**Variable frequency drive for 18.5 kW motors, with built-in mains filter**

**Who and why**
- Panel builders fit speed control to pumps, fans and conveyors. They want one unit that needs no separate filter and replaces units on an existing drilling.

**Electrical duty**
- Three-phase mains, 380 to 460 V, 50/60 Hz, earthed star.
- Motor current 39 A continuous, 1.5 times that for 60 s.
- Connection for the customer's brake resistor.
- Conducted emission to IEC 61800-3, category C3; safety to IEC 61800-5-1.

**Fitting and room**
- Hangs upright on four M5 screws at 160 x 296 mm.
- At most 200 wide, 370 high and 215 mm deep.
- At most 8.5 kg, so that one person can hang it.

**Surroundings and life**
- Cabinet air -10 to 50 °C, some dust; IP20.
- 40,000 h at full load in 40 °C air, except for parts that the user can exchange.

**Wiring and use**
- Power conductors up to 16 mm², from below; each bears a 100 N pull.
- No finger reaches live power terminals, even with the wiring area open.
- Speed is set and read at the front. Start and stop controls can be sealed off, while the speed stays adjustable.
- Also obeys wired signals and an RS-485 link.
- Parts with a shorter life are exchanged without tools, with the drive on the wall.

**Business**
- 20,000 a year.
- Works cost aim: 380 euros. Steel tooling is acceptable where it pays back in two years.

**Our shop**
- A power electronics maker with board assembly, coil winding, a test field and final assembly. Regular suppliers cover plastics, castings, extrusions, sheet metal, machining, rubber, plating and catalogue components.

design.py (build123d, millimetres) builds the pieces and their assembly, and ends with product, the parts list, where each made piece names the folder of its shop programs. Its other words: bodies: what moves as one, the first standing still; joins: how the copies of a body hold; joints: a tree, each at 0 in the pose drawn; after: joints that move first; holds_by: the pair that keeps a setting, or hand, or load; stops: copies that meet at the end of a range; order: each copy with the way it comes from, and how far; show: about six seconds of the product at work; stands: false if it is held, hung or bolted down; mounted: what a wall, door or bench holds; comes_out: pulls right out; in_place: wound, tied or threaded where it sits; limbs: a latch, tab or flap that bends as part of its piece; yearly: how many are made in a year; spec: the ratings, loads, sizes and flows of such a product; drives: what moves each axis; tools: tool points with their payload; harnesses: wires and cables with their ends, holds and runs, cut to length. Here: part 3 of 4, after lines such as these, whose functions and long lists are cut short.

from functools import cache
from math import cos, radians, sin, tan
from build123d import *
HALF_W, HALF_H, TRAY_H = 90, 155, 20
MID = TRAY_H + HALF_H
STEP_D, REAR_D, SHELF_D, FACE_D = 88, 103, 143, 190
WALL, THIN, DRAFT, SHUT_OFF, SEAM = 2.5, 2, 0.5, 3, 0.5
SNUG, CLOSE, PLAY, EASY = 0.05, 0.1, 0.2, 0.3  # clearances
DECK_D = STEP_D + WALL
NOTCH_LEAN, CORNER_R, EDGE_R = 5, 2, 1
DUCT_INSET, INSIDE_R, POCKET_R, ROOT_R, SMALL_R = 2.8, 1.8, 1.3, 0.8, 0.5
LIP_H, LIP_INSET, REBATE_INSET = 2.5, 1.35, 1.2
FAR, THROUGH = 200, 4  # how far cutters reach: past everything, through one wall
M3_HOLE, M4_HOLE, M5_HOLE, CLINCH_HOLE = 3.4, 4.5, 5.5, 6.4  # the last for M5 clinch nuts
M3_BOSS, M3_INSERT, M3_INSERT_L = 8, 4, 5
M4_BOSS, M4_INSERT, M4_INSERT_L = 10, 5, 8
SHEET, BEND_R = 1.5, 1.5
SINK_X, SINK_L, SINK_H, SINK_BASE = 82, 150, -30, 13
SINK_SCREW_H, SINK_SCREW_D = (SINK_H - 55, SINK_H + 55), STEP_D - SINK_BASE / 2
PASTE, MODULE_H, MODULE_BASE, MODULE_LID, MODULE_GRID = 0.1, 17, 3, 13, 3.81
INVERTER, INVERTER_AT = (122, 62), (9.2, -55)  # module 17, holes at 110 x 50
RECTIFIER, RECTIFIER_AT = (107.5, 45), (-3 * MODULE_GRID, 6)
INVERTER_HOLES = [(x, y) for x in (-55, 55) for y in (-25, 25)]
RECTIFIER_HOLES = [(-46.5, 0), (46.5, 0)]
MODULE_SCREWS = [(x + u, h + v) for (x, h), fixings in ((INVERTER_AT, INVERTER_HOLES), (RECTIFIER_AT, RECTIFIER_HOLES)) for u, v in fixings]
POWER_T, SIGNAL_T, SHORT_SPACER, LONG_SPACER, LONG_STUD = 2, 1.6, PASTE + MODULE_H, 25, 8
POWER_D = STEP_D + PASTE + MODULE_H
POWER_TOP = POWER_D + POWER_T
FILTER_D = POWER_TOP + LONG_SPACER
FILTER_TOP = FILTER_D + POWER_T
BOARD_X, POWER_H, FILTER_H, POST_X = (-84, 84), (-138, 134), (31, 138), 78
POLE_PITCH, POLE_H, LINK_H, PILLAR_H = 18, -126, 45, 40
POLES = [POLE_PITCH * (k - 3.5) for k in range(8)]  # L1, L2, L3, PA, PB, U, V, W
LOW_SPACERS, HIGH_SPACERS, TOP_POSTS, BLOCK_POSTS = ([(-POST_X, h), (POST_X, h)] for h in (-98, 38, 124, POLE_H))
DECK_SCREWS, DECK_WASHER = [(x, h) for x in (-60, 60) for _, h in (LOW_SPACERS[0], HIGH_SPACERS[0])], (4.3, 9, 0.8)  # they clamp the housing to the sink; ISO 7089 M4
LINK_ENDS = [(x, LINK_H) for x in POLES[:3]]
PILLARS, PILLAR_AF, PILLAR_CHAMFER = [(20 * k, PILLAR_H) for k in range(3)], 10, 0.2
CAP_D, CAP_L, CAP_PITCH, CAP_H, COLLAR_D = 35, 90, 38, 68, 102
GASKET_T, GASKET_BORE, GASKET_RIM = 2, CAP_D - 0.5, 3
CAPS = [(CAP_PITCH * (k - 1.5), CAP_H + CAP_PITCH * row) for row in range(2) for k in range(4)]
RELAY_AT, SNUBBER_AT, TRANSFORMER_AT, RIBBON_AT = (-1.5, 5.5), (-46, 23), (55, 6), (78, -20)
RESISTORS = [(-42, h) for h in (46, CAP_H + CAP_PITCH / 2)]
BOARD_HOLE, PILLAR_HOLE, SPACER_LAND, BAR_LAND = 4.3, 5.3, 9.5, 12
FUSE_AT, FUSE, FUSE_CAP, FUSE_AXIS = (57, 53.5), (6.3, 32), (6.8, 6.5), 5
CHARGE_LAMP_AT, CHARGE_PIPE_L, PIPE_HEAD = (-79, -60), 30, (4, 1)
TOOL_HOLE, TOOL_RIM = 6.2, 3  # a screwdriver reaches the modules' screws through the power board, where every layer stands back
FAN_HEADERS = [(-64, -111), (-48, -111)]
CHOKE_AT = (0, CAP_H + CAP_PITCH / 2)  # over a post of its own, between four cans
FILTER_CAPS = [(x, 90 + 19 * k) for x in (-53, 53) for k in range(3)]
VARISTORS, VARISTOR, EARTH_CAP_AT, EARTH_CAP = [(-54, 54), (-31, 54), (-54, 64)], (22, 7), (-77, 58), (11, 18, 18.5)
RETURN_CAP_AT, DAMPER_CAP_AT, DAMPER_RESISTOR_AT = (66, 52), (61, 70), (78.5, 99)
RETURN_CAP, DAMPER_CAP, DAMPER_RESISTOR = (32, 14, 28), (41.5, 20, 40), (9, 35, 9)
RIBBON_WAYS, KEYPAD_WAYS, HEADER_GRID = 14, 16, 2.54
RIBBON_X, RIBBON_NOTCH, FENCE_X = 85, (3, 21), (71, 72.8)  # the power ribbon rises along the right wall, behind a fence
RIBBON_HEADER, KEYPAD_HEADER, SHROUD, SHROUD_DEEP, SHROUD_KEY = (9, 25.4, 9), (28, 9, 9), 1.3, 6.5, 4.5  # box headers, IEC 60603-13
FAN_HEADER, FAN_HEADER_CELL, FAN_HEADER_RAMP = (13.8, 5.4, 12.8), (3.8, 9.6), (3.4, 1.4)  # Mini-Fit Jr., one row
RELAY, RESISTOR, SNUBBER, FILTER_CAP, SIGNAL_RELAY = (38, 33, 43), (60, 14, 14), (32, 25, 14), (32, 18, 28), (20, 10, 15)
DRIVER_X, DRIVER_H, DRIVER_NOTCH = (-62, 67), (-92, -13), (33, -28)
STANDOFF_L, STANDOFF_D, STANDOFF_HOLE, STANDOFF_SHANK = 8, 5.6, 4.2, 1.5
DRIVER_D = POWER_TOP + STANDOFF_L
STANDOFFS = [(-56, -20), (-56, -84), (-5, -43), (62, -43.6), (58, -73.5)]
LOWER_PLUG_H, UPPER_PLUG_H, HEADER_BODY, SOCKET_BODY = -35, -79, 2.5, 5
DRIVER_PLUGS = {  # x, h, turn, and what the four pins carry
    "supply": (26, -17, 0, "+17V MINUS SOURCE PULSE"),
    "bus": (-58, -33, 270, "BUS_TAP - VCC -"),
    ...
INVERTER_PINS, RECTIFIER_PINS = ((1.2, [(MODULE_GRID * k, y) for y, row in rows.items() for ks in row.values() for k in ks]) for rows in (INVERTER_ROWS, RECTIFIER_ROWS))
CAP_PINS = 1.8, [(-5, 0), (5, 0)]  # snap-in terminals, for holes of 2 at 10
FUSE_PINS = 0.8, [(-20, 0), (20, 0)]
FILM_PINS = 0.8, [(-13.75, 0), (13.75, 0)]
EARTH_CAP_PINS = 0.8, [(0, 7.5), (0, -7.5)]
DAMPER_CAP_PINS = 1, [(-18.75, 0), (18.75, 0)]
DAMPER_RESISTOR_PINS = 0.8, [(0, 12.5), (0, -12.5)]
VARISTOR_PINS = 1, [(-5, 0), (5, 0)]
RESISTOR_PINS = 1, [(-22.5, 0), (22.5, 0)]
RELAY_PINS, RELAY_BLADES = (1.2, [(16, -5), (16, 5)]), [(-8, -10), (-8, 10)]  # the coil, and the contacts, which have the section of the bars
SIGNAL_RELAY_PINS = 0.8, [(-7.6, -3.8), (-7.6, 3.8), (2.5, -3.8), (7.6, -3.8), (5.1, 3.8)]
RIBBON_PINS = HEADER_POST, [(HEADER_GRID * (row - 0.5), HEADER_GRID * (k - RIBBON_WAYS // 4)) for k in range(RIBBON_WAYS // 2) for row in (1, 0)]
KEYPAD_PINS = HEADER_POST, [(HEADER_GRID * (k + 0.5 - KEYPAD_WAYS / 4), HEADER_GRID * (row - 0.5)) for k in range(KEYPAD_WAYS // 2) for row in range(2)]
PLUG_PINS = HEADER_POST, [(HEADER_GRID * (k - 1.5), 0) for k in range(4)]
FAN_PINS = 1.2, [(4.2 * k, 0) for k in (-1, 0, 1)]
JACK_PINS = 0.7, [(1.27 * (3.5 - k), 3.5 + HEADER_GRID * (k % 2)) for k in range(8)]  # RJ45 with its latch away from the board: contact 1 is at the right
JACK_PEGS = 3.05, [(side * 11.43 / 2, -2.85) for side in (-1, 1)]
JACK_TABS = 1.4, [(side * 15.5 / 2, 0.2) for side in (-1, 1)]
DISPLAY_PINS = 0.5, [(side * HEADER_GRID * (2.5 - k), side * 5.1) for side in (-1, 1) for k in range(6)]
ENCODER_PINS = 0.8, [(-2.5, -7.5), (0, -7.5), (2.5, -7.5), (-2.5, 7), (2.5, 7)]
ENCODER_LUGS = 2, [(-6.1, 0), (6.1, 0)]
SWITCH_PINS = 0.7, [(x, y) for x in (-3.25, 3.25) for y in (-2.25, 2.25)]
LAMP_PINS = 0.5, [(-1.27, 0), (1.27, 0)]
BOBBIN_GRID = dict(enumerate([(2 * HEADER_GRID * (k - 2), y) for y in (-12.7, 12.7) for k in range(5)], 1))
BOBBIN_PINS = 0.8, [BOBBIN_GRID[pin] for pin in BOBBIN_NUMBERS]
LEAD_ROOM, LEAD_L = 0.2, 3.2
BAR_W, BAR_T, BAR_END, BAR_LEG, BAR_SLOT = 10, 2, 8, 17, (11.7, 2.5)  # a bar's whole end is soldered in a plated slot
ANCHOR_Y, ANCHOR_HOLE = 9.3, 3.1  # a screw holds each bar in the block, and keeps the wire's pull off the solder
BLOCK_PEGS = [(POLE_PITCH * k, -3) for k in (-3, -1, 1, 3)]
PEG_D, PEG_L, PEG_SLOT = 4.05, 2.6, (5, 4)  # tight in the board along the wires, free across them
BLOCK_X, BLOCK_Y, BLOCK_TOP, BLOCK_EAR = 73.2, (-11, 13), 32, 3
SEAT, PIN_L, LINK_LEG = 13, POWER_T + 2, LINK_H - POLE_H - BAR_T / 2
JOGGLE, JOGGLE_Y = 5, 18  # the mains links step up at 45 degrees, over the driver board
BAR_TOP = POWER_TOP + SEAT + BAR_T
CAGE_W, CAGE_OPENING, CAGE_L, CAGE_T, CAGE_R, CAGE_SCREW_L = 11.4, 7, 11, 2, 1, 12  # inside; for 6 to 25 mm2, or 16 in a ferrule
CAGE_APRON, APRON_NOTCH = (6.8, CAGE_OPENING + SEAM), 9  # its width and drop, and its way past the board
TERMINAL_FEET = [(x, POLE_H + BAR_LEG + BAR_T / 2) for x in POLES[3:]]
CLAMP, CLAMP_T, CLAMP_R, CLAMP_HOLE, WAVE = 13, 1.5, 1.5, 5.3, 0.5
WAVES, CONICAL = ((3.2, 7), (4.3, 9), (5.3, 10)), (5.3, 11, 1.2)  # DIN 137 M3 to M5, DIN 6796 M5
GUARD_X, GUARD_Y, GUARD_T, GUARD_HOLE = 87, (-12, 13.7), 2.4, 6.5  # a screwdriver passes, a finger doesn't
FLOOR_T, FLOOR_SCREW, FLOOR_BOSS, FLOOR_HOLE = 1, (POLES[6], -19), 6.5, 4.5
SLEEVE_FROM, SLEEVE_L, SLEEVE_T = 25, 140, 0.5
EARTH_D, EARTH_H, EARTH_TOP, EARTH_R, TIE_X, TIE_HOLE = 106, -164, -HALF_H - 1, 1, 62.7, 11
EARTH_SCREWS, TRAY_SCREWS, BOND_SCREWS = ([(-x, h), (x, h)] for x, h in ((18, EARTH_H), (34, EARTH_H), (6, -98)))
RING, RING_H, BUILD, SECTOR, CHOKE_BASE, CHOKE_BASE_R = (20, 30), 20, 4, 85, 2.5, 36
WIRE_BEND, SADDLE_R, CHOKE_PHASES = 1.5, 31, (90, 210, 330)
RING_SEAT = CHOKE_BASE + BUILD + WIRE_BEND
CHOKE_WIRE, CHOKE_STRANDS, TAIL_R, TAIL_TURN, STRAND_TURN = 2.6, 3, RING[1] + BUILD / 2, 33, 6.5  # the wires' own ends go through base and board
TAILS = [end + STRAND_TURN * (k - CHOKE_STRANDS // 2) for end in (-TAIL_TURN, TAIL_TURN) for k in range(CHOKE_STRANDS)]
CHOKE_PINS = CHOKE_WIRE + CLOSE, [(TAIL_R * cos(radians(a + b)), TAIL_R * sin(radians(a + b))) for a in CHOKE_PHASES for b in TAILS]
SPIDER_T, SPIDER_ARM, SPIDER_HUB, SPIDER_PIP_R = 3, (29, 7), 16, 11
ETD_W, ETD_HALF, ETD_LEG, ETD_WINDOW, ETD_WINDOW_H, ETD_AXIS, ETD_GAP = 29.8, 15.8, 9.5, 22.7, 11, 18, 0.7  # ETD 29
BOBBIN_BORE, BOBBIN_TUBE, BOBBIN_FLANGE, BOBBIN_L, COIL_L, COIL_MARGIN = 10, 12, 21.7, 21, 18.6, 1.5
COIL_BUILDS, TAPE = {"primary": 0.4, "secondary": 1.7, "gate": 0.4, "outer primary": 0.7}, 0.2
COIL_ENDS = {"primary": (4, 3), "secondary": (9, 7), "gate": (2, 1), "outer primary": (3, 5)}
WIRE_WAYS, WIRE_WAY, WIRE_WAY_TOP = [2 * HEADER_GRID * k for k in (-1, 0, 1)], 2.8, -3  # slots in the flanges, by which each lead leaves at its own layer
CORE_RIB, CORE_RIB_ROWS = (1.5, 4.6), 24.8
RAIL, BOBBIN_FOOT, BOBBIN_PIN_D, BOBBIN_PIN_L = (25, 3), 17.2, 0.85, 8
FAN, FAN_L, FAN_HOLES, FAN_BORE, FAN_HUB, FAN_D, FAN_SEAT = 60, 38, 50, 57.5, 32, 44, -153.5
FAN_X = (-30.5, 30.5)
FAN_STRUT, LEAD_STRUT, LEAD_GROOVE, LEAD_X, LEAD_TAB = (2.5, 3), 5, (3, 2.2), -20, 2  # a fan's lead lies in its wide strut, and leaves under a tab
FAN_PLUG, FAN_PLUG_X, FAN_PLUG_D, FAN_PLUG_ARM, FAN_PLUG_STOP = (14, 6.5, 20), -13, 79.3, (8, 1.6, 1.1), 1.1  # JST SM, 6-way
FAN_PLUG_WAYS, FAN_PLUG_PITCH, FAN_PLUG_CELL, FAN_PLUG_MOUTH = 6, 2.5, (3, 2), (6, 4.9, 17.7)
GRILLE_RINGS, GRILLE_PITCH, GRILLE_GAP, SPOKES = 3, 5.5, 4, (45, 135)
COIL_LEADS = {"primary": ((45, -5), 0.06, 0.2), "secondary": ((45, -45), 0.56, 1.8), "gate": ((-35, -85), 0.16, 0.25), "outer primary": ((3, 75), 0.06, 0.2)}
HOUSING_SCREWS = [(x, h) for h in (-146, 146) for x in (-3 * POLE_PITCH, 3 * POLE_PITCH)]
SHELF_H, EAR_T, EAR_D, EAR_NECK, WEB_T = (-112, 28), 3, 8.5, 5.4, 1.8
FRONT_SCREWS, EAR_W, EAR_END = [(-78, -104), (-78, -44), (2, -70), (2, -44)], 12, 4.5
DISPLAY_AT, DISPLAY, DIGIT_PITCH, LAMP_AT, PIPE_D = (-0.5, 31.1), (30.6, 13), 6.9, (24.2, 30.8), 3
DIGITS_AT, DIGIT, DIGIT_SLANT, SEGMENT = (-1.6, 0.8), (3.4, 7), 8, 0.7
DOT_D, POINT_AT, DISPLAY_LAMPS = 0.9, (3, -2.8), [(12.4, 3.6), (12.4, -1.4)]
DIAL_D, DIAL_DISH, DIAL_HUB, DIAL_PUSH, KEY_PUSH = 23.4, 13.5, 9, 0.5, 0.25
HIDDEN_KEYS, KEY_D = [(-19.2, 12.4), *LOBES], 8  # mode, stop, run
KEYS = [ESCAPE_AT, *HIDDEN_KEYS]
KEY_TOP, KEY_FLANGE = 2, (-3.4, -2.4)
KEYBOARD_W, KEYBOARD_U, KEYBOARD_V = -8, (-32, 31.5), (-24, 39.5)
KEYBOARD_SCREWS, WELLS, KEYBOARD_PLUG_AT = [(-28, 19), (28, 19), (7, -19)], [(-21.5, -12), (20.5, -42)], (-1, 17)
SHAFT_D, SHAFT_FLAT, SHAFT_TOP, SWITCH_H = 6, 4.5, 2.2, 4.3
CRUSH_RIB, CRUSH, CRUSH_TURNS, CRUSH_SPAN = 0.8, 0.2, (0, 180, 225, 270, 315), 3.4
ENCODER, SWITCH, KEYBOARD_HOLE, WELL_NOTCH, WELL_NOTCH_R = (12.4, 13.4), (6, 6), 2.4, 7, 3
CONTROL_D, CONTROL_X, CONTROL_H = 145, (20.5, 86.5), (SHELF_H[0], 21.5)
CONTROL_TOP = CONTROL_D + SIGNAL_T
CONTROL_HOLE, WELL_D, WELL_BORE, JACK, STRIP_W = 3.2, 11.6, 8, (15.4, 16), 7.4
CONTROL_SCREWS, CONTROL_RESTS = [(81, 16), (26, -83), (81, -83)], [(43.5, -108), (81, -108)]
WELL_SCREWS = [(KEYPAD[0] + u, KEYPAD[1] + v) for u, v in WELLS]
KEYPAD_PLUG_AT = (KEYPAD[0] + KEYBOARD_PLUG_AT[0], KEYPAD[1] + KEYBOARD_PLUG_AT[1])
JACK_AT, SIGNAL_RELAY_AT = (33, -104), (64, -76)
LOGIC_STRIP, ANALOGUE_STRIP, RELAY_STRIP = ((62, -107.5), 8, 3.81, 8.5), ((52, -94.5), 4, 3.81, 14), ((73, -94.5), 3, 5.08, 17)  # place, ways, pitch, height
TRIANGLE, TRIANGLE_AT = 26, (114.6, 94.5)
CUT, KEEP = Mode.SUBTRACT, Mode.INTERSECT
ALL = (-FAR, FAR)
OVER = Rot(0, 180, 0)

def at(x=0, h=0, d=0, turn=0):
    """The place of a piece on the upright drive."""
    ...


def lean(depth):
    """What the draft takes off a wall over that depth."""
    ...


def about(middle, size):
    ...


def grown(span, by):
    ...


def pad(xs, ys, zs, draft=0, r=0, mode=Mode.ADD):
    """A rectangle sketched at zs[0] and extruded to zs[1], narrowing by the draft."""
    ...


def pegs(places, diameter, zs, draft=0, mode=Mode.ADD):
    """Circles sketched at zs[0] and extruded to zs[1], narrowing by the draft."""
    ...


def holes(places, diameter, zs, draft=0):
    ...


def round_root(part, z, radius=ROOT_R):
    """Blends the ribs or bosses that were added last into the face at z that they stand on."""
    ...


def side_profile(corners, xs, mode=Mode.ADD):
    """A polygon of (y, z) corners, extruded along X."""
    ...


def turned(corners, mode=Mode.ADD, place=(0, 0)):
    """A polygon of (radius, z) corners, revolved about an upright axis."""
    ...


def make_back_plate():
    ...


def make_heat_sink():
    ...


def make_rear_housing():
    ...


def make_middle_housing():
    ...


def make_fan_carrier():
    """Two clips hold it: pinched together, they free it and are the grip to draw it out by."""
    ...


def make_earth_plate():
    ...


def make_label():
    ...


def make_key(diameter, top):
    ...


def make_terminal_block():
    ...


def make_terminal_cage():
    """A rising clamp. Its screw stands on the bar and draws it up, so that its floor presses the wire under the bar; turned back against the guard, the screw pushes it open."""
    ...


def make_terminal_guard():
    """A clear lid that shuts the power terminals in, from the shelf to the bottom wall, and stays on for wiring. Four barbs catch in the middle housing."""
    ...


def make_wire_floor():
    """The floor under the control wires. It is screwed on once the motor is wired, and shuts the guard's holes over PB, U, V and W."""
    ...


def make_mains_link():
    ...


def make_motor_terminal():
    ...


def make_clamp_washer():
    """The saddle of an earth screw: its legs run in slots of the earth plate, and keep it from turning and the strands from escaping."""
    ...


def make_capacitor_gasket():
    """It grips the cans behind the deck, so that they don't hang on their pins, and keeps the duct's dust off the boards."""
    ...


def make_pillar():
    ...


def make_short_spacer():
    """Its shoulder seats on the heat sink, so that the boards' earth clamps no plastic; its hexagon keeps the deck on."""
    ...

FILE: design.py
def make_choke_base():
    with BuildPart() as part:
        pegs([(0, 0)], 2 * CHOKE_BASE_R, (0, CHOKE_BASE), DRAFT)
        # a hub for the screw and phase barriers in the ring's eye, and saddles under it
        with BuildSketch(Plane.XY.offset(CHOKE_BASE)) as star:
            with PolarLocations(SADDLE_R / 2, len(CHOKE_PHASES), CHOKE_PHASES[0] + 180):
                Rectangle(SADDLE_R, THIN)
            Circle(M4_BOSS / 2)
            fillet(star.vertices(), ROOT_R)
        extrude(amount=RING_SEAT + RING_H - PLAY - CHOKE_BASE, taper=DRAFT)
        round_root(part, CHOKE_BASE)
        with BuildSketch(Plane.XY.offset(RING_SEAT)):
            with PolarLocations(RING[0] - PLAY, len(CHOKE_PHASES), CHOKE_PHASES[0] + 180):
                Rectangle(SADDLE_R, 2 * THIN, align=(Align.MIN, Align.CENTER))
        extrude(amount=BUILD + RING_H, taper=-DRAFT, mode=CUT)
        holes(CHOKE_PINS[1], CHOKE_WIRE + PLAY, (0, CHOKE_BASE))
        holes([(0, 0)], M4_HOLE, (0, RING_SEAT + RING_H), -DRAFT)
    return part.part


def make_choke_spider():
    """The screw draws it 0.2 down onto the base's hub, so that its arms press the core on the saddles with 50 N; pips astride the barriers keep it from turning."""
    long, wide = SPIDER_ARM
    with BuildPart() as part:
        with BuildSketch() as plan:
            with PolarLocations(long / 2, len(CHOKE_PHASES), CHOKE_PHASES[0] + 180):
                Rectangle(long, wide)
            Circle(SPIDER_HUB / 2)
            fillet(plan.vertices(), CORNER_R)
        extrude(amount=SPIDER_T, taper=DRAFT)
        with BuildSketch():
            with PolarLocations(SPIDER_PIP_R, len(CHOKE_PHASES), CHOKE_PHASES[0] + 180), GridLocations(0, 2 * THIN, 1, 2):
                Circle(THIN / 2)
        extrude(amount=-THIN, taper=DRAFT)
        holes([(0, 0)], M4_HOLE, (0, SPIDER_T))
    return part.part


def make_ring(bore, outside, zs):
    with BuildPart() as part:
        with BuildSketch(Plane.XY.offset(zs[0])):
            Circle(outside / 2)
            Circle(bore / 2, mode=CUT)
        extrude(amount=zs[1] - zs[0])
    return part.part


def make_choke_core():
    return make_ring(2 * RING[0], 2 * RING[1], about(0, RING_H))


def make_choke_winding():
    with BuildPart() as part:
        with BuildSketch(Plane.XZ.rotated((0, 0, -SECTOR / 2))):
            with Locations((sum(RING) / 2, 0)):
                RectangleRounded(RING[1] - RING[0] + 2 * BUILD, RING_H + 2 * (BUILD + WIRE_BEND), BUILD + WIRE_BEND)
                RectangleRounded(RING[1] - RING[0], RING_H + 2 * WIRE_BEND, WIRE_BEND, mode=CUT)
        revolve(axis=Axis.Z, revolution_arc=SECTOR)
        with BuildSketch():
            with Locations(*[Rot(0, 0, turn) * Pos(TAIL_R, 0) for turn in TAILS]):
                Circle(CHOKE_WIRE / 2)
        extrude(amount=-RING_H / 2 - RING_SEAT - PIN_L)
    return part.part


def make_transformer_core(stock=0):
    with BuildPart() as part:
        with BuildSketch(Plane.XY.offset(-stock)):
            Rectangle(ETD_W, ETD_LEG)
            Circle(ETD_WINDOW / 2, mode=CUT)
            Circle((ETD_LEG - SNUG) / 2)
        extrude(amount=ETD_WINDOW_H + stock)
        pad(about(0, ETD_W), about(0, ETD_LEG), (ETD_WINDOW_H, ETD_HALF))
        holes([(0, 0)], BOBBIN_TUBE, (-stock, ETD_GAP / 2 - stock))  # half the air gap
    return part.part


def bobbin_cheek():
    """A flange of the bobbin: half round, on a foot that reaches the pin rail. The outer pins' leads run down beside the foot."""
    with BuildSketch() as cheek:
        Circle(BOBBIN_FLANGE / 2)
        Rectangle(FAR, FAR, align=(Align.CENTER, Align.MAX), mode=CUT)
        Trapezoid(BOBBIN_FOOT, ETD_AXIS, 90 - DRAFT, rotation=180, align=(Align.CENTER, Align.MIN))
    return cheek.sketch


def make_bobbin():
    flare, deck, base = lean(ETD_AXIS), ETD_AXIS - RAIL[1], Plane.XZ.offset(ETD_AXIS)
    with BuildPart() as part:
        extrude(bobbin_cheek(), BOBBIN_L, both=True)
        side_profile([(y * ETD_AXIS, z * (BOBBIN_L / 2 - y * flare)) for y, z in ((-1, -1), (1, -1), (1, 1), (-1, 1))], ALL, KEEP)
        side_profile([(y * ETD_AXIS, z * (COIL_L / 2 + abs(y) * flare)) for y, z in ((-1, -1), (0, -1), (1, -1), (1, 1), (0, 1), (-1, 1))], ALL, CUT)
        with BuildSketch(Plane.XZ.offset(-WIRE_WAY_TOP)):  # the leads' slots
            with Locations(*[(x, 0) for x in WIRE_WAYS]):
                Rectangle(WIRE_WAY, 2 * BOBBIN_L)
        extrude(amount=ETD_AXIS, taper=-DRAFT, mode=CUT)
        pegs([(0, 0)], BOBBIN_TUBE, about(0, BOBBIN_L - 2 * PLAY))
        for end in (-1, 1):
            side_profile([(-ETD_AXIS, end * (BOBBIN_L / 2 + flare)), (-deck, end * (BOBBIN_L / 2 + lean(deck))), (-deck, end * (ETD_HALF - 1)), (-ETD_AXIS, end * (ETD_HALF - 1))], about(0, RAIL[0]))  # pin rail
        with BuildSketch(base):  # the core is glued on ribs between the pins
            with GridLocations(2 * HEADER_GRID, CORE_RIB_ROWS, 4, 2):
                Rectangle(*CORE_RIB)
        extrude(amount=ETD_LEG / 2 - ETD_AXIS, taper=DRAFT)
        for end in about(0, BOBBIN_L + 1):
            holes([(0, 0)], BOBBIN_BORE + 2 * lean(end), (end, 0), DRAFT)
        with BuildSketch(base):
            with Locations(*[(u, -v) for u, v in BOBBIN_PINS[1]]):
                Circle(BOBBIN_PIN_D / 2)
        extrude(amount=-RAIL[1], mode=CUT)
    return part.part


def make_bobbin_pin():
    with BuildPart() as part:
        pegs([(0, 0)], BOBBIN_PIN_D, (-LEAD_L, BOBBIN_PIN_L - LEAD_L))
    return part.part


def coil_layer(name):
    """The bore and the outside of one of the transformer's windings."""
    under = list(COIL_BUILDS.values())[:list(COIL_BUILDS).index(name)]
    bore = BOBBIN_TUBE + 2 * (sum(under) + TAPE * len(under))
    return bore, bore + 2 * COIL_BUILDS[name]


def make_winding(name):
    """All but the innermost keep a margin from the flanges, which their start and finish cross under the tape."""
    (bore, outside), margin, (_, row) = coil_layer(name), 0 if name == "primary" else COIL_MARGIN, BOBBIN_GRID[COIL_ENDS[name][0]]
    radius = (bore + outside) / 4
    with BuildPart() as part:
        add(make_ring(bore, outside, about(0, COIL_L - 2 * margin)))
        if margin:
            pegs([(radius * sin(radians(turn)), -radius * cos(radians(turn))) for turn in COIL_LEADS[name][0]], COIL_BUILDS[name] - CLOSE, (0, -COIL_L / 2 * row / abs(row)))
    return part.part


def make_tape(name):
    bore = coil_layer(name)[1]
    return make_ring(bore, bore + 2 * TAPE, about(0, COIL_L))


# ---------------------------------------------------------------- boards


def strip_pins(ways, pitch):
    return 1, [(pitch * (k - (ways - 1) / 2), 0) for k in range(ways)]


def plug_pins(turn):
    return PLUG_PINS[0], [(x * cos(radians(turn)), x * sin(radians(turn))) for x, _ in PLUG_PINS[1]]


def plug_holes():
    return [([(x, h)], plug_pins(turn)) for x, h, turn, _ in DRIVER_PLUGS.values()]


def blank_board(xs, ys):
    with Locations((sum(xs) / 2, sum(ys) / 2)):
        RectangleRounded(xs[1] - xs[0], ys[1] - ys[0], CORNER_R)


def drill_board(screws, parts, slots=()):
    """Holes for screws (places, diameter) and for the leads of parts (places, leads), and slots (places, size)."""
    pattern = screws + [([(x + u, y + v) for x, y in places for u, v in pins], diameter + LEAD_ROOM) for places, (diameter, pins) in parts]
    add([pegs(places, diameter, (0, POWER_T), mode=Mode.PRIVATE) for places, diameter in pattern], mode=CUT)
    for places, size in slots:
        with BuildSketch() as plan:
            with Locations(*places):
                SlotOverall(*size)
        extrude(plan.sketch, POWER_T, mode=CUT)


def make_power_board():
    with BuildPart() as part:
        with BuildSketch():
            blank_board(BOARD_X, POWER_H)
            with Locations(*[(x, POWER_H[0]) for x in POLES]):
                RectangleRounded(APRON_NOTCH, 2 * (POLE_H - POWER_H[0]) - CAGE_L, EDGE_R, mode=CUT)
        extrude(amount=POWER_T)
        drill_board([(LOW_SPACERS + HIGH_SPACERS + TOP_POSTS + BLOCK_POSTS + [CHOKE_AT], BOARD_HOLE), (PILLARS, PILLAR_HOLE), (STANDOFFS, STANDOFF_HOLE), (MODULE_SCREWS, TOOL_HOLE)],
                    [([INVERTER_AT], INVERTER_PINS), ([RECTIFIER_AT], RECTIFIER_PINS), (CAPS, CAP_PINS), ([RELAY_AT], RELAY_PINS), (RESISTORS, RESISTOR_PINS), ([SNUBBER_AT], FILM_PINS),
                     ([TRANSFORMER_AT], BOBBIN_PINS), ([FUSE_AT], FUSE_PINS), ([CHARGE_LAMP_AT], LAMP_PINS), ([RIBBON_AT], RIBBON_PINS), (FAN_HEADERS, FAN_PINS), *plug_holes()],
                    [(TERMINAL_FEET + [(RELAY_AT[0] + u, RELAY_AT[1] + v) for u, v in RELAY_BLADES], BAR_SLOT), ([(x, POLE_H + y) for x, y in BLOCK_PEGS], PEG_SLOT)])
    return part.part


def make_driver_board():
    with BuildPart() as part:
        with BuildSketch() as plan:
            (left, right), (low, high), (x, h) = DRIVER_X, DRIVER_H, DRIVER_NOTCH
            Polygon((left, low), (right, low), (right, h), (x, h), (x, high), (left, high), align=None)
            fillet(plan.vertices(), CORNER_R)
        extrude(amount=SIGNAL_T)
        drill_board([(STANDOFFS, CONTROL_HOLE)], plug_holes())
    return part.part


def make_filter_board():
    with BuildPart() as part:
        with BuildSketch():
            blank_board(BOARD_X, FILTER_H)
        extrude(amount=POWER_T)
        drill_board([(HIGH_SPACERS + TOP_POSTS + [CHOKE_AT], BOARD_HOLE), (PILLARS, PILLAR_HOLE)],
                    [([CHOKE_AT], CHOKE_PINS), (FILTER_CAPS + [RETURN_CAP_AT], FILM_PINS), (VARISTORS, VARISTOR_PINS), ([EARTH_CAP_AT], EARTH_CAP_PINS),
                     ([DAMPER_CAP_AT], DAMPER_CAP_PINS), ([DAMPER_RESISTOR_AT], DAMPER_RESISTOR_PINS)], [(LINK_ENDS, BAR_SLOT)])
    return part.part


def make_control_board():
    strips = [([place], strip_pins(ways, pitch)) for place, ways, pitch, _ in (LOGIC_STRIP, ANALOGUE_STRIP, RELAY_STRIP)]
    with BuildPart() as part:
        with BuildSketch():
            blank_board(CONTROL_X, CONTROL_H)
        extrude(amount=SIGNAL_T)
        pad(about(CONTROL_X[1], 2 * RIBBON_NOTCH[0]), about(RIBBON_AT[1], RIBBON_NOTCH[1]), (0, SIGNAL_T), r=EDGE_R, mode=CUT)
        jack = [([JACK_AT], pins) for pins in (JACK_PINS, JACK_PEGS, JACK_TABS)]
        drill_board([(CONTROL_SCREWS + WELL_SCREWS, CONTROL_HOLE)], [([RIBBON_AT], RIBBON_PINS), ([KEYPAD_PLUG_AT], KEYPAD_PINS), ([SIGNAL_RELAY_AT], SIGNAL_RELAY_PINS), *jack, *strips])
    return part.part


def make_display_board():
    with BuildPart() as part:
        with BuildSketch():
            blank_board(KEYBOARD_U, KEYBOARD_V)
        extrude(amount=SIGNAL_T)
        pad(*[(-FAR, middle + WELL_NOTCH) for middle in WELLS[0]], (0, SIGNAL_T), r=WELL_NOTCH_R, mode=CUT)
        drill_board([(KEYBOARD_SCREWS, KEYBOARD_HOLE)], [([DISPLAY_AT], DISPLAY_PINS), ([(0, 0)], ENCODER_PINS), ([(0, 0)], ENCODER_LUGS), (KEYS, SWITCH_PINS), ([LAMP_AT], LAMP_PINS), ([KEYBOARD_PLUG_AT], KEYPAD_PINS)])
    return part.part


# ---------------------------------------------------------------- bought parts


def leads(pins, length=LEAD_L):
    pegs(pins[1], pins[0], (0, -length))


def make_boxed_part(size, pins, blades=(), r=0.8):
    """A relay, resistor or film capacitor in its case."""
    with BuildPart() as part:
        pad(about(0, size[0]), about(0, size[1]), (0, size[2]), r=r)
        leads(pins)
        for x, y in blades:
            pad(about(x, BAR_W), about(y, BAR_T), (0, -PIN_L))
    return part.part


def make_module(size, fixings, pins):
    xs, ys = about(0, size[0]), about(0, size[1])
    with BuildPart() as part:
        pad(xs, ys, (0, MODULE_LID), r=2)
        for x, y in fixings:
            pad((x - 5.5 * x / abs(x), 2 * x), about(y, 15), (MODULE_BASE, MODULE_LID), r=1, mode=CUT)
        holes(fixings, M5_HOLE, (0, MODULE_BASE))
        for y in ys:
            pad(about(0, 2 * (max(abs(x) for x, _ in pins[1]) + 2)), (y, y - 4 * y / abs(y)), (MODULE_LID, MODULE_H))
        pegs(pins[1], pins[0], (MODULE_H, MODULE_H + LEAD_L))
    return part.part


def make_paste(size, fixings):
    with BuildPart() as part:
        pad(about(0, size[0]), about(0, size[1]), (0, PASTE), r=2)
        holes(fixings, M5_HOLE, (0, PASTE))
    return part.part


def make_bus_capacitor():
    radius = CAP_D / 2
    with BuildPart() as part:
        turned([(0, 0), (radius - 1, 0), (radius, 1), (radius, 3), (radius - 0.8, 4.2), (radius, 5.4), (radius, CAP_L - 1), (radius - 1, CAP_L), (radius - 3, CAP_L), (radius - 3, CAP_L - 0.3), (0, CAP_L - 0.3)])
        leads(CAP_PINS, 4)
    return part.part


def make_varistor():
    with BuildPart() as part:
        with BuildSketch(Plane.XZ):
            with Locations((0, VARISTOR[0] / 2 + 2)):
                Circle(VARISTOR[0] / 2)
        extrude(amount=VARISTOR[1] / 2, both=True)
        fillet(part.edges().filter_by(GeomType.CIRCLE), 2)
        pegs(VARISTOR_PINS[1], 2.6, (0, 6))
        leads(VARISTOR_PINS)
    return part.part


def make_fuse():
    wire, ((left, _), (right, _)) = FUSE_PINS
    with BuildPart() as part:
        with BuildLine(Plane.XZ):
            FilletPolyline((left, -LEAD_L), (left, FUSE_AXIS), (right, FUSE_AXIS), (right, -LEAD_L), radius=2 * wire)
        with BuildSketch(Plane((left, 0, -LEAD_L))):
            Circle(wire / 2)
        sweep()
        for x, (diameter, length) in [(0, FUSE)] + [(end, FUSE_CAP) for end in about(0, FUSE[1] - FUSE_CAP[1])]:
            with Locations((x, 0, FUSE_AXIS)):
                Cylinder(diameter / 2, length, rotation=(0, 90, 0))
    return part.part


def make_light_pipe():
    with BuildPart() as part:
        pegs([(0, 0)], PIPE_D, (0, -CHARGE_PIPE_L))
        pegs([(0, 0)], PIPE_HEAD[0], (0, PIPE_HEAD[1]))
        fillet(part.edges().sort_by(Axis.Z)[-1], ROOT_R)
        with BuildSketch():
            with PolarLocations((PIPE_D + CRUSH - CRUSH_RIB) / 2, 6):
                Circle(CRUSH_RIB / 2)
        extrude(amount=-WALL)
    return part.part


def make_fan_plug():
    """The housing on the leads of both fans; the harness plugs into its mouth."""
    (long, thick, high), (deep, *mouth) = FAN_PLUG, FAN_PLUG_MOUTH
    with BuildPart() as part:
        pad(about(0, long), about(0, thick), (0, high))
        fillet(part.edges().filter_by(Axis.X), SMALL_R)
        pad((long / 2 - deep, long / 2), about(0, mouth[0]), about(high / 2, mouth[1]), mode=CUT)
        with BuildSketch(Plane.YZ.offset(-long / 2)):
            with Locations((0, high / 2)), GridLocations(0, FAN_PLUG_PITCH, 1, FAN_PLUG_WAYS):
                Rectangle(*FAN_PLUG_CELL)
        extrude(amount=deep, mode=CUT)
    return part.part


def make_box_header(size, pins):
    """The slot for the plug's key is in the wall beside the odd pins."""
    (xs, ys), top, (x, y) = (about(0, side) for side in size[:2]), size[2], pins[1][0]
    key = ((0, x * FAR), about(0, SHROUD_KEY)) if abs(x) < abs(y) else (about(0, SHROUD_KEY), (0, y * FAR))
    with BuildPart() as part:
        pad(xs, ys, (0, top))
        for plan in ((grown(xs, -SHROUD), grown(ys, -SHROUD)), key):
            pad(*plan, (top, top - SHROUD_DEEP), mode=CUT)
        pegs(pins[1], pins[0], (-LEAD_L, top - SEAM))
    return part.part


def make_fan_header():
    """The plug's latch catches behind the ramp on its side."""
    (long, wide, high), (cell, deep), (ramp, barb) = FAN_HEADER, FAN_HEADER_CELL, FAN_HEADER_RAMP
    with BuildPart() as part:
        pad(about(0, long), about(0, wide), (0, high))
        for x, _ in FAN_PINS[1]:
            pad(about(x, cell), about(0, cell), (high, high - deep), mode=CUT)
        side_profile([(wide / 2, high), (wide / 2, high - ramp), (wide / 2 + barb, high - ramp)], about(0, ramp))
        pegs(FAN_PINS[1], FAN_PINS[0], (-LEAD_L, high - THIN))
    return part.part


def plug_body(high):
    pad(about(0, len(PLUG_PINS[1]) * HEADER_GRID), about(0, HEADER_GRID), (0, high))


def make_driver_header():
    with BuildPart() as part:
        plug_body(HEADER_BODY)
        pegs(PLUG_PINS[1], PLUG_PINS[0], (-LEAD_L, STANDOFF_L - 1.5))
    return part.part


def make_driver_socket():
    pin, places = PLUG_PINS
    with BuildPart() as part:
        plug_body(SOCKET_BODY)
        holes(places, pin, (1, SOCKET_BODY))
        holes(places, pin + 0.8, (SOCKET_BODY, SOCKET_BODY - 0.5), 45)
        leads(PLUG_PINS)
    return part.part


def make_strip(ways, pitch, high):
    pins, half = strip_pins(ways, pitch), STRIP_W / 2
    with BuildPart() as part:
        side_profile([(-half, 0), (half, 0), (half, high - 2), (2.4, high), (-2.4, high), (-half, high - 2)], about(0, ways * pitch))
        holes(pins[1], pitch - 1, (high, high - 1))
        for x, _ in pins[1]:
            pad(about(x, 0.6), about(0, pitch - 1.4), (high - 1, high - 1.6), mode=CUT)
            pad(about(x, pitch - 1.3), (-4, 1), (high - 5.5, high - 2.7), mode=CUT)
        leads(pins)
    return part.part


def make_serial_socket():
    with BuildPart() as part:
        pad(about(0, JACK[0]), about(0, JACK[1]), (0, 13.3))
        for wide, zs in ((11.9, (1.8, 8.7)), (6.2, (8.7, 10.2)), (4, (10.2, 11.7))):  # RJ45
            pad(about(0, wide), (-8, 5), zs, mode=CUT)
        for pins in (JACK_PINS, JACK_PEGS, JACK_TABS):
            leads(pins)
    return part.part


def make_display():
    (wide, high), slant = DIGIT, tan(radians(DIGIT_SLANT))
    digits = [(DIGITS_AT[0] + DIGIT_PITCH * (k - 1.5), DIGITS_AT[1]) for k in range(4)]
    with BuildPart() as part:
        pad(about(0, DISPLAY[0]), about(0, DISPLAY[1]), (0, -KEYBOARD_W))
        with BuildSketch(Plane.XY.offset(-KEYBOARD_W)):  # segments, three decimal points, and the lamps for value and unit
            with Locations(*digits):
                with Locations(*[(slant * y, y) for y in (*about(0, high), 0)]):
                    Rectangle(wide - 1, SEGMENT)
                with Locations(*[(x + slant * y, y) for x in about(0, wide) for y in about(0, high / 2)]):
                    Rectangle(SEGMENT, (high - 1) / 2, rotation=-DIGIT_SLANT)
            with Locations(*[(x + POINT_AT[0], y + POINT_AT[1]) for x, y in digits[:-1]], *DISPLAY_LAMPS):
                Circle(DOT_D / 2)
        extrude(amount=-0.3, mode=CUT)
        leads(DISPLAY_PINS)
    return part.part


def make_lamp():
    with BuildPart() as part:
        pegs([(0, 0)], 3, (0, 5.2))
        fillet(part.edges().sort_by(Axis.Z)[-1], 1.4)
        pegs([(0, 0)], 3.8, (0, 1))
        leads(LAMP_PINS, 4)
    return part.part


def make_encoder_body():
    with BuildPart() as part:
        pad(about(0, ENCODER[0]), about(0, ENCODER[1]), (0, 5), r=0.5)
        pegs([(0, 0)], 7.5, (5, 5.8))
        holes([(0, 0)], SHAFT_D + 0.06, (5.8, 2))
        holes([(0, 0)], 8.2, (2 - DIAL_PUSH, 3))
        for x, y in ENCODER_PINS[1]:
            pad(about(x, 1), (0.8 * y, 1.07 * y), (0, 1))
        pegs(ENCODER_LUGS[1], ENCODER_LUGS[0], (-LEAD_L, 3))
        leads(ENCODER_PINS)
    return part.part


def make_encoder_shaft():
    top = SHAFT_TOP - KEYBOARD_W
    with BuildPart() as part:
        pegs([(0, 0)], 8, (2, 3))
        pegs([(0, 0)], SHAFT_D, (3, top))
        pad(ALL, (SHAFT_FLAT - SHAFT_D / 2, FAR), (top, top - 3.5), mode=CUT)
    return part.part


def make_switch_body():
    with BuildPart() as part:
        pad(about(0, SWITCH[0]), about(0, SWITCH[1]), (0, 3.5))
        holes([(0, 0)], 3.56, (3.5, 2))
        holes([(0, 0)], 4.6, (1.5 - KEY_PUSH, 2))
        pegs(SWITCH_PINS[1], SWITCH_PINS[0], (-LEAD_L, 1.5))
    return part.part


def make_switch_plunger():
    with BuildPart() as part:
        pegs([(0, 0)], 4.4, (1.5, 2))
        pegs([(0, 0)], 3.5, (2, SWITCH_H))
    return part.part


def make_fan_frame():
    (strut, thick), (groove, deep) = FAN_STRUT, LEAD_GROOVE
    with BuildPart() as part:
        with BuildSketch():
            RectangleRounded(FAN, FAN, 4)
            Circle(FAN_BORE / 2, mode=CUT)
            with GridLocations(FAN_HOLES, FAN_HOLES, 2, 2):
                Circle(3.7 / 2, mode=CUT)
        extrude(amount=FAN_L)
        with BuildSketch(Plane.XY.offset(FAN_L)):  # motor plate on four struts
            Circle(FAN_HUB / 2)
            for turn in SPOKES:
                Rectangle(FAN, strut, rotation=turn)
            Rectangle(FAN / 2, LEAD_STRUT, rotation=SPOKES[0], align=(Align.MAX, Align.CENTER))
        extrude(amount=-thick)
        with BuildSketch(Plane.XY.offset(FAN_L)):  # the lead's groove
            for start, end in (((LEAD_X / 3, LEAD_X / 3), (LEAD_X, LEAD_X)), ((LEAD_X, LEAD_X), (LEAD_X, -FAN / 2))):
                SlotCenterPoint((Vector(start) + Vector(end)) / 2, end, groove)
        extrude(amount=-deep, mode=CUT)
        pad((LEAD_X - groove, LEAD_X + SEAM), (-FAN / 2, LEAD_TAB - FAN / 2), (FAN_L, FAN_L + ROOT_R))
        pegs([(0, 0)], FAN_HUB - 7, (FAN_L - thick, 8))  # stator and bearing tube
        holes([(0, 0)], 3.04, (8, FAN_L - 6))
        holes([(0, 0)], 5.2, (FAN_L - 7.05, FAN_L - 5.95))
    return part.part


def make_fan_rotor():
    with BuildPart() as blade:
        for step in range(3):
            with BuildSketch(Plane.XY.offset(5 + 12 * step)):
                with PolarLocations((FAN_HUB + FAN_BORE) / 4 - 0.9, 1, 26 * step):
                    Rectangle((FAN_BORE - FAN_HUB) / 2, 1.6)
        loft()
    with BuildPart() as part:
        hub = FAN_HUB / 2
        turned([(0, 2), (hub - 2, 2), (hub, 4), (hub, FAN_L - 4), (hub - 3, FAN_L - 4), (hub - 3, 6), (1.5, 6), (1.5, FAN_L - 7), (2.5, FAN_L - 7), (2.5, FAN_L - 6), (0, FAN_L - 6)])
        with PolarLocations(0, 7):
            add(blade.part)
    return part.part


def make_screw(d, length):
    """ISO 7045 pan head screw, or a tapping screw with its point."""
    head, high = {3: (5.6, 2.4), 4: (8, 3.1), 5: (9.5, 3.7), 2.2: (4.2, 1.8), 2.9: (5.5, 2.4), 3.5: (6.6, 2.9), 4.8: (9.1, 4)}[d]
    tip, point = (0.38 * d, 0.12 * d) if d == int(d) else (0.1 * d, 0.8 * d)
    with BuildPart() as part:
        turned([(0, -length), (tip, -length), (d / 2, point - length), (d / 2, 0), (head / 2, 0), (head / 2, high), (0, high)])
        fillet(part.edges().sort_by(Axis.Z)[-1], high / 2)
        with BuildSketch(Plane.XY.offset(high)):
            for turn in (0, 90):
                Rectangle(head / 2, d / 5, rotation=turn)
        extrude(amount=-0.6 * high, mode=CUT)
    return part.part


def make_button_screw():
    """ISO 7380 M4 x 8."""
    with BuildPart() as part:
        with BuildSketch(Plane.XZ):
            with BuildLine():
                side = Polyline((1.6, 2.2), (0, 2.2), (0, -8), (1.5, -8), (2, -7.5), (2, 0), (3.8, 0), (3.8, 0.3))
                RadiusArc(side @ 0, side @ 1, 4.5)
            make_face()
        revolve(axis=Axis.Z)
        with BuildSketch(part.faces().sort_by(Axis.Z)[-1]):
            RegularPolygon(2.5 / 2, 6, major_radius=False)
        extrude(amount=-1.5, mode=CUT)
    return part.part


def make_clinch_nut():
    with BuildPart() as part:
        turned([(2.5, -0.9), (3.2, -0.9), (3.2, 0), (4.35, 0), (4.35, 2), (2.5, 2)])
    return part.part


def make_standoff():
    with BuildPart() as part:
        pegs([(0, 0)], STANDOFF_D, (0, STANDOFF_L))
        pegs([(0, 0)], STANDOFF_HOLE, (0, -STANDOFF_SHANK))
        holes([(0, 0)], 3, (-STANDOFF_SHANK, STANDOFF_L))
    return part.part


def make_link_sleeve():
    with BuildPart() as part:
        with BuildSketch(Plane.XZ):
            RectangleRounded(BAR_W + 2 * SLEEVE_T, BAR_T + 2 * SLEEVE_T, SLEEVE_T)
            Rectangle(BAR_W, BAR_T, mode=CUT)
        extrude(amount=-SLEEVE_L)
    return part.part


def make_long_spacer():
    with BuildPart() as part:
        with BuildSketch():
            RegularPolygon(7 / 2, 6, major_radius=False, rotation=30)
        extrude(amount=LONG_SPACER)
        pegs([(0, 0)], 4, (0, -LONG_STUD))
        holes([(0, 0)], 4, (LONG_SPACER, LONG_SPACER - LONG_STUD - 1))
    return part.part


if __name__ == "__main__":
    m3x6, m3x8, m4x8, m4x10, m4x12, m4x40, m5x12, m5x16 = (make_screw(*size) for size in ((3, 6), (3, 8), (4, 8), (4, 10), (4, 12), (4, 40), (5, 12), (5, 16)))

    st22, st29, long_st29, st35, st48 = (make_screw(*size) for size in ((2.2, 8), (2.9, 9.5), (2.9, 13), (3.5, 16), (4.8, 16)))
    m3_wave, m4_wave, m5_wave = (make_ring(*size, (0, WAVE)) for size in WAVES)
    conical, deck_washer = (make_ring(bore, outside, (0, thick)) for bore, outside, thick in (CONICAL, DECK_WASHER))
    clinch, clamp, cage, lamp = make_clinch_nut(), make_clamp_washer(), make_terminal_cage(), make_lamp()
    m4_insert, m3_insert = make_ring(4, M4_INSERT, (-M4_INSERT_L, 0)), make_ring(3, M3_INSERT, (-M3_INSERT_L, 0))
    short_spacer, long_spacer, pillar = make_short_spacer(), make_long_spacer(), make_pillar()
    link, terminal, can, varistor = make_mains_link(), make_motor_terminal(), make_bus_capacitor(), make_varistor()
    film_cap, ribbon_header, fan_header = make_boxed_part(FILTER_CAP, FILM_PINS), make_box_header(RIBBON_HEADER, RIBBON_PINS), make_fan_header()
    winding, resistor, core_half, bobbin_pin = make_choke_winding(), make_boxed_part(RESISTOR, RESISTOR_PINS), make_transformer_core(), make_bobbin_pin()
    fan_frame, fan_rotor, switch, plunger = make_fan_frame(), make_fan_rotor(), make_switch_body(), make_switch_plunger()
    standoff, driver_socket, driver_header = make_standoff(), make_driver_socket(), make_driver_header()
    key, label, sleeve = make_key(KEY_D, KEY_TOP), make_label(), make_link_sleeve()
    button_screw, keypad_header = make_button_screw(), make_box_header(KEYPAD_HEADER, KEYPAD_PINS)

    fans = Pos(0, -FAN_D, MID + FAN_SEAT)
    coil = at(*TRANSFORMER_AT, POWER_TOP + ETD_AXIS) * Rot(90, 0, 0)
    ring_d, bar_d, module_d = FILTER_TOP + RING_SEAT + RING_H / 2, POWER_TOP + SEAT, STEP_D + PASTE
    on_guard, choke_seat = at(0, POLE_H, POWER_TOP + BLOCK_TOP + GUARD_T), at(*CHOKE_AT, ring_d + RING_H / 2 + SPIDER_T)
    on_top = lambda span: Pos(0, -REAR_D, MID + HALF_H) * Rot(DRAFT, 0, 0) * Pos(0, REAR_D - sum(span) / 2, 0)
    on_side = at(-HALF_W, TRIANGLE_AT[0], REAR_D) * Rot(0, -90 - DRAFT, 0) * Pos(TRIANGLE_AT[1] - REAR_D, 0, 0)
    deck_seats = [at(*p, DECK_D + DECK_WASHER[2]) for p in DECK_SCREWS]
    bar_seats = [at(*p, POWER_D) * OVER for p in PILLARS] + [at(*p, FILTER_TOP) for p in PILLARS]
    earth_seats = [at(*p, EARTH_D + SHEET + CLAMP_T) for p in EARTH_SCREWS]
    bond_seats, block_seats = [at(*p, STEP_D + SHEET) for p in BOND_SCREWS], [at(*p, POWER_TOP + BLOCK_EAR) for p in BLOCK_POSTS]
    board_seats = [at(*p, d) for places, d in ((LOW_SPACERS, POWER_TOP), (HIGH_SPACERS + TOP_POSTS, FILTER_TOP)) for p in places]
    driver_seats, front_seats = [at(*p, DRIVER_D + SIGNAL_T) for p in STANDOFFS], [at(*p, SHELF_D + WALL) for p in FRONT_SCREWS]
    on_washer, on_conical = Pos(0, 0, WAVE), Pos(0, 0, CONICAL[2])

    assembly = Compound(children=[
        at() * make_back_plate(),  # Back plate-1
        at(0, SINK_H, STEP_D) * make_heat_sink(),  # Heat sink-1
        *[at(side * (SINK_X + SHEET), h, SINK_SCREW_D) * Rot(0, side * 90, 0) * button_screw for side in (-1, 1) for h in SINK_SCREW_H],  # Sink screw
        at() * make_rear_housing(),  # Rear housing-1
        *[at(*p, POWER_D) * m4_insert for p in TOP_POSTS + BLOCK_POSTS + [CHOKE_AT]],  # Post insert
        *[at(*p, STEP_D) * short_spacer for p in LOW_SPACERS + HIGH_SPACERS],  # Short spacer
        *[at(*p, DECK_D) * deck_washer for p in DECK_SCREWS],  # Deck washer
        *[place * on_washer * m4x10 for place in deck_seats],  # Deck screw
        at(d=STEP_D - GASKET_T) * make_capacitor_gasket(),  # Capacitor gasket-1
        at(*INVERTER_AT, STEP_D) * make_paste(INVERTER, INVERTER_HOLES),  # Inverter paste-1
        at(*RECTIFIER_AT, STEP_D) * make_paste(RECTIFIER, RECTIFIER_HOLES),  # Rectifier paste-1
        at(*INVERTER_AT, module_d) * make_module(INVERTER, INVERTER_HOLES, INVERTER_PINS),  # Inverter module-1
        at(*RECTIFIER_AT, module_d) * make_module(RECTIFIER, RECTIFIER_HOLES, RECTIFIER_PINS),  # Rectifier module-1
        *[at(*p, module_d + MODULE_BASE) * m5_wave for p in MODULE_SCREWS],  # Module washer
        *[at(*p, module_d + MODULE_BASE) * on_washer * m5x12 for p in MODULE_SCREWS],  # Module screw
        at() * make_earth_plate(),  # Earth plate-1
        *[place * m4_wave for place in bond_seats + block_seats + board_seats + deck_seats + [choke_seat]],  # Lock washer
        *[place * on_washer * m4x8 for place in bond_seats],  # Bond screw
        *[at(*p, EARTH_D + SHEET) * st29 for p in TRAY_SCREWS],  # Tray screw
        *[at(*p, EARTH_D) * OVER * clinch for p in EARTH_SCREWS],  # Earth nut
        *[place * on_conical * m5x16 for place in earth_seats],  # Earth screw
        fans * make_fan_carrier(),  # Fan carrier-1
        *[fans * Pos(x, 0) * fan_frame for x in FAN_X],  # Fan frame
        *[fans * Pos(x, 0) * fan_rotor for x in FAN_X],  # Fan rotor
        *[fans * Pos(x + u, v, -THIN) * OVER * st48 for x in FAN_X for u in about(0, FAN_HOLES) for v in about(0, FAN_HOLES)],  # Fan screw
        fans * Pos(FAN_PLUG_X, FAN_D - FAN_PLUG_D) * make_fan_plug(),  # Fan plug-1
        at(d=POWER_D) * make_power_board(),  # Power board-1
        *[at(*p, POWER_D) * OVER * can for p in CAPS],  # Bus capacitor
        *[at(*p, POWER_D, 180) * OVER * fan_header for p in FAN_HEADERS],  # Fan header
        at(*RELAY_AT, POWER_TOP) * make_boxed_part(RELAY, RELAY_PINS, RELAY_BLADES),  # Precharge relay-1
        *[at(*p, POWER_TOP) * resistor for p in RESISTORS],  # Precharge resistor
        at(*SNUBBER_AT, POWER_TOP) * make_boxed_part(SNUBBER, FILM_PINS),  # Snubber capacitor-1
        at(*RIBBON_AT, POWER_TOP) * ribbon_header,  # Ribbon header-1
        at(*FUSE_AT, POWER_TOP) * make_fuse(),  # Supply fuse-1
        at(*CHARGE_LAMP_AT, POWER_TOP) * lamp,  # Charge lamp-1
        *[at(*p, POWER_TOP) * standoff for p in STANDOFFS],  # Standoff
        *[at(x, h, POWER_TOP, turn) * driver_socket for x, h, turn, _ in DRIVER_PLUGS.values()],  # Driver socket
        at(d=DRIVER_D) * make_driver_board(),  # Driver board-1
        *[at(x, h, DRIVER_D, turn) * OVER * driver_header for x, h, turn, _ in DRIVER_PLUGS.values()],  # Driver header
        *[place * m3_wave for place in driver_seats + front_seats],  # Small lock washer
        *[place * on_washer * m3x8 for place in driver_seats],  # Driver screw
        coil * make_bobbin(),  # Bobbin-1
        *[at(*TRANSFORMER_AT, POWER_TOP) * Pos(*p) * bobbin_pin for p in BOBBIN_PINS[1]],  # Bobbin pin
        coil * make_winding("primary"),  # Primary winding-1
        coil * make_tape("primary"),  # Primary tape-1
        coil * make_winding("secondary"),  # Secondary winding-1
        coil * make_tape("secondary"),  # Secondary tape-1
        coil * make_winding("gate"),  # Gate winding-1
        coil * make_tape("gate"),  # Gate tape-1
        coil * make_winding("outer primary"),  # Outer primary winding-1
        coil * make_tape("outer primary"),  # Outer primary tape-1
        *[place * core_half for place in (coil, coil * OVER)],  # Transformer core
        *[at(*p, POWER_TOP) * pillar for p in PILLARS],  # Pillar
        at(0, POLE_H, POWER_TOP) * make_terminal_block(),  # Terminal block-1
        *[at(x, POLE_H, bar_d, 90) * cage for x in POLES],  # Terminal cage
        *[at(x, POLE_H, bar_d) * link for x in POLES[:3]],  # Mains link
        *[at(x, POLE_H + SLEEVE_FROM, bar_d + JOGGLE + BAR_T / 2) * sleeve for x in POLES[:3]],  # Link sleeve
        *[at(x, POLE_H, bar_d) * terminal for x in POLES[3:]],  # Motor terminal
        *[at(*p, EARTH_D + SHEET, 90) * clamp for p in EARTH_SCREWS],  # Clamp washer
        *[place * conical for place in earth_seats + bar_seats],  # Spring washer
        *[at(x, POLE_H, BAR_TOP + CAGE_SCREW_L) * m5x12 for x in POLES],  # Terminal screw
        *[at(x, POLE_H + ANCHOR_Y, BAR_TOP) * st29 for x in POLES],  # Anchor screw
        *[place * on_conical * m5x12 for place in bar_seats],  # Bar screw
        *[place * on_washer * m4x12 for place in block_seats],  # Block screw
        *[at(*p, POWER_TOP) * long_spacer for p in HIGH_SPACERS + TOP_POSTS + [CHOKE_AT]],  # Long spacer
        *[place * on_washer * m4x8 for place in board_seats],  # Board screw
        at(d=FILTER_D) * make_filter_board(),  # Filter board-1
        at(*CHOKE_AT, FILTER_TOP) * make_choke_base(),  # Choke base-1
        at(*CHOKE_AT, ring_d) * make_choke_core(),  # Choke core-1
        *[at(*CHOKE_AT, ring_d, turn) * winding for turn in CHOKE_PHASES],  # Choke winding
        at(*CHOKE_AT, ring_d + RING_H / 2) * make_choke_spider(),  # Choke spider-1
        choke_seat * on_washer * m4x40,  # Choke screw-1
        *[at(*p, FILTER_TOP) * film_cap for p in FILTER_CAPS],  # Filter capacitor
        *[at(*p, FILTER_TOP) * varistor for p in VARISTORS],  # Varistor
        at(*EARTH_CAP_AT, FILTER_TOP) * make_boxed_part(EARTH_CAP, EARTH_CAP_PINS),  # Earth capacitor-1
        at(*RETURN_CAP_AT, FILTER_TOP) * make_boxed_part(RETURN_CAP, FILM_PINS),  # Return capacitor-1
        at(*DAMPER_CAP_AT, FILTER_TOP) * make_boxed_part(DAMPER_CAP, DAMPER_CAP_PINS),  # Damper capacitor-1
        at(*DAMPER_RESISTOR_AT, FILTER_TOP) * make_boxed_part(DAMPER_RESISTOR, DAMPER_RESISTOR_PINS),  # Damper resistor-1
        at() * make_middle_housing(),  # Middle housing-1
        *[at(*p, SHELF_D) * m3_insert for p in FRONT_SCREWS],  # Shelf insert
        at(*CHARGE_LAMP_AT, SHELF_D) * make_light_pipe(),  # Light pipe-1
        *[at(*p, REAR_D + LIP_H + PLAY + EAR_T) * st35 for p in HOUSING_SCREWS],  # Housing screw
        at(0, POLE_H, POWER_TOP + BLOCK_TOP) * make_terminal_guard(),  # Terminal guard-1
        on_guard * Pos(*FLOOR_SCREW) * m3_insert,  # Guard insert-1
        on_guard * make_wire_floor(),  # Wire floor-1
        on_guard * Pos(*FLOOR_SCREW, FLOOR_T) * m3x6,  # Floor screw-1
        at(d=CONTROL_D) * make_control_board(),  # Control board-1
        at(*RIBBON_AT, CONTROL_TOP) * ribbon_header,  # Ribbon header-2
        at(*JACK_AT, CONTROL_TOP) * make_serial_socket(),  # Serial socket-1
        at(*LOGIC_STRIP[0], CONTROL_TOP) * make_strip(*LOGIC_STRIP[1:]),  # Logic terminals-1
        at(*ANALOGUE_STRIP[0], CONTROL_TOP) * make_strip(*ANALOGUE_STRIP[1:]),  # Analogue terminals-1
        at(*RELAY_STRIP[0], CONTROL_TOP) * make_strip(*RELAY_STRIP[1:]),  # Relay terminals-1
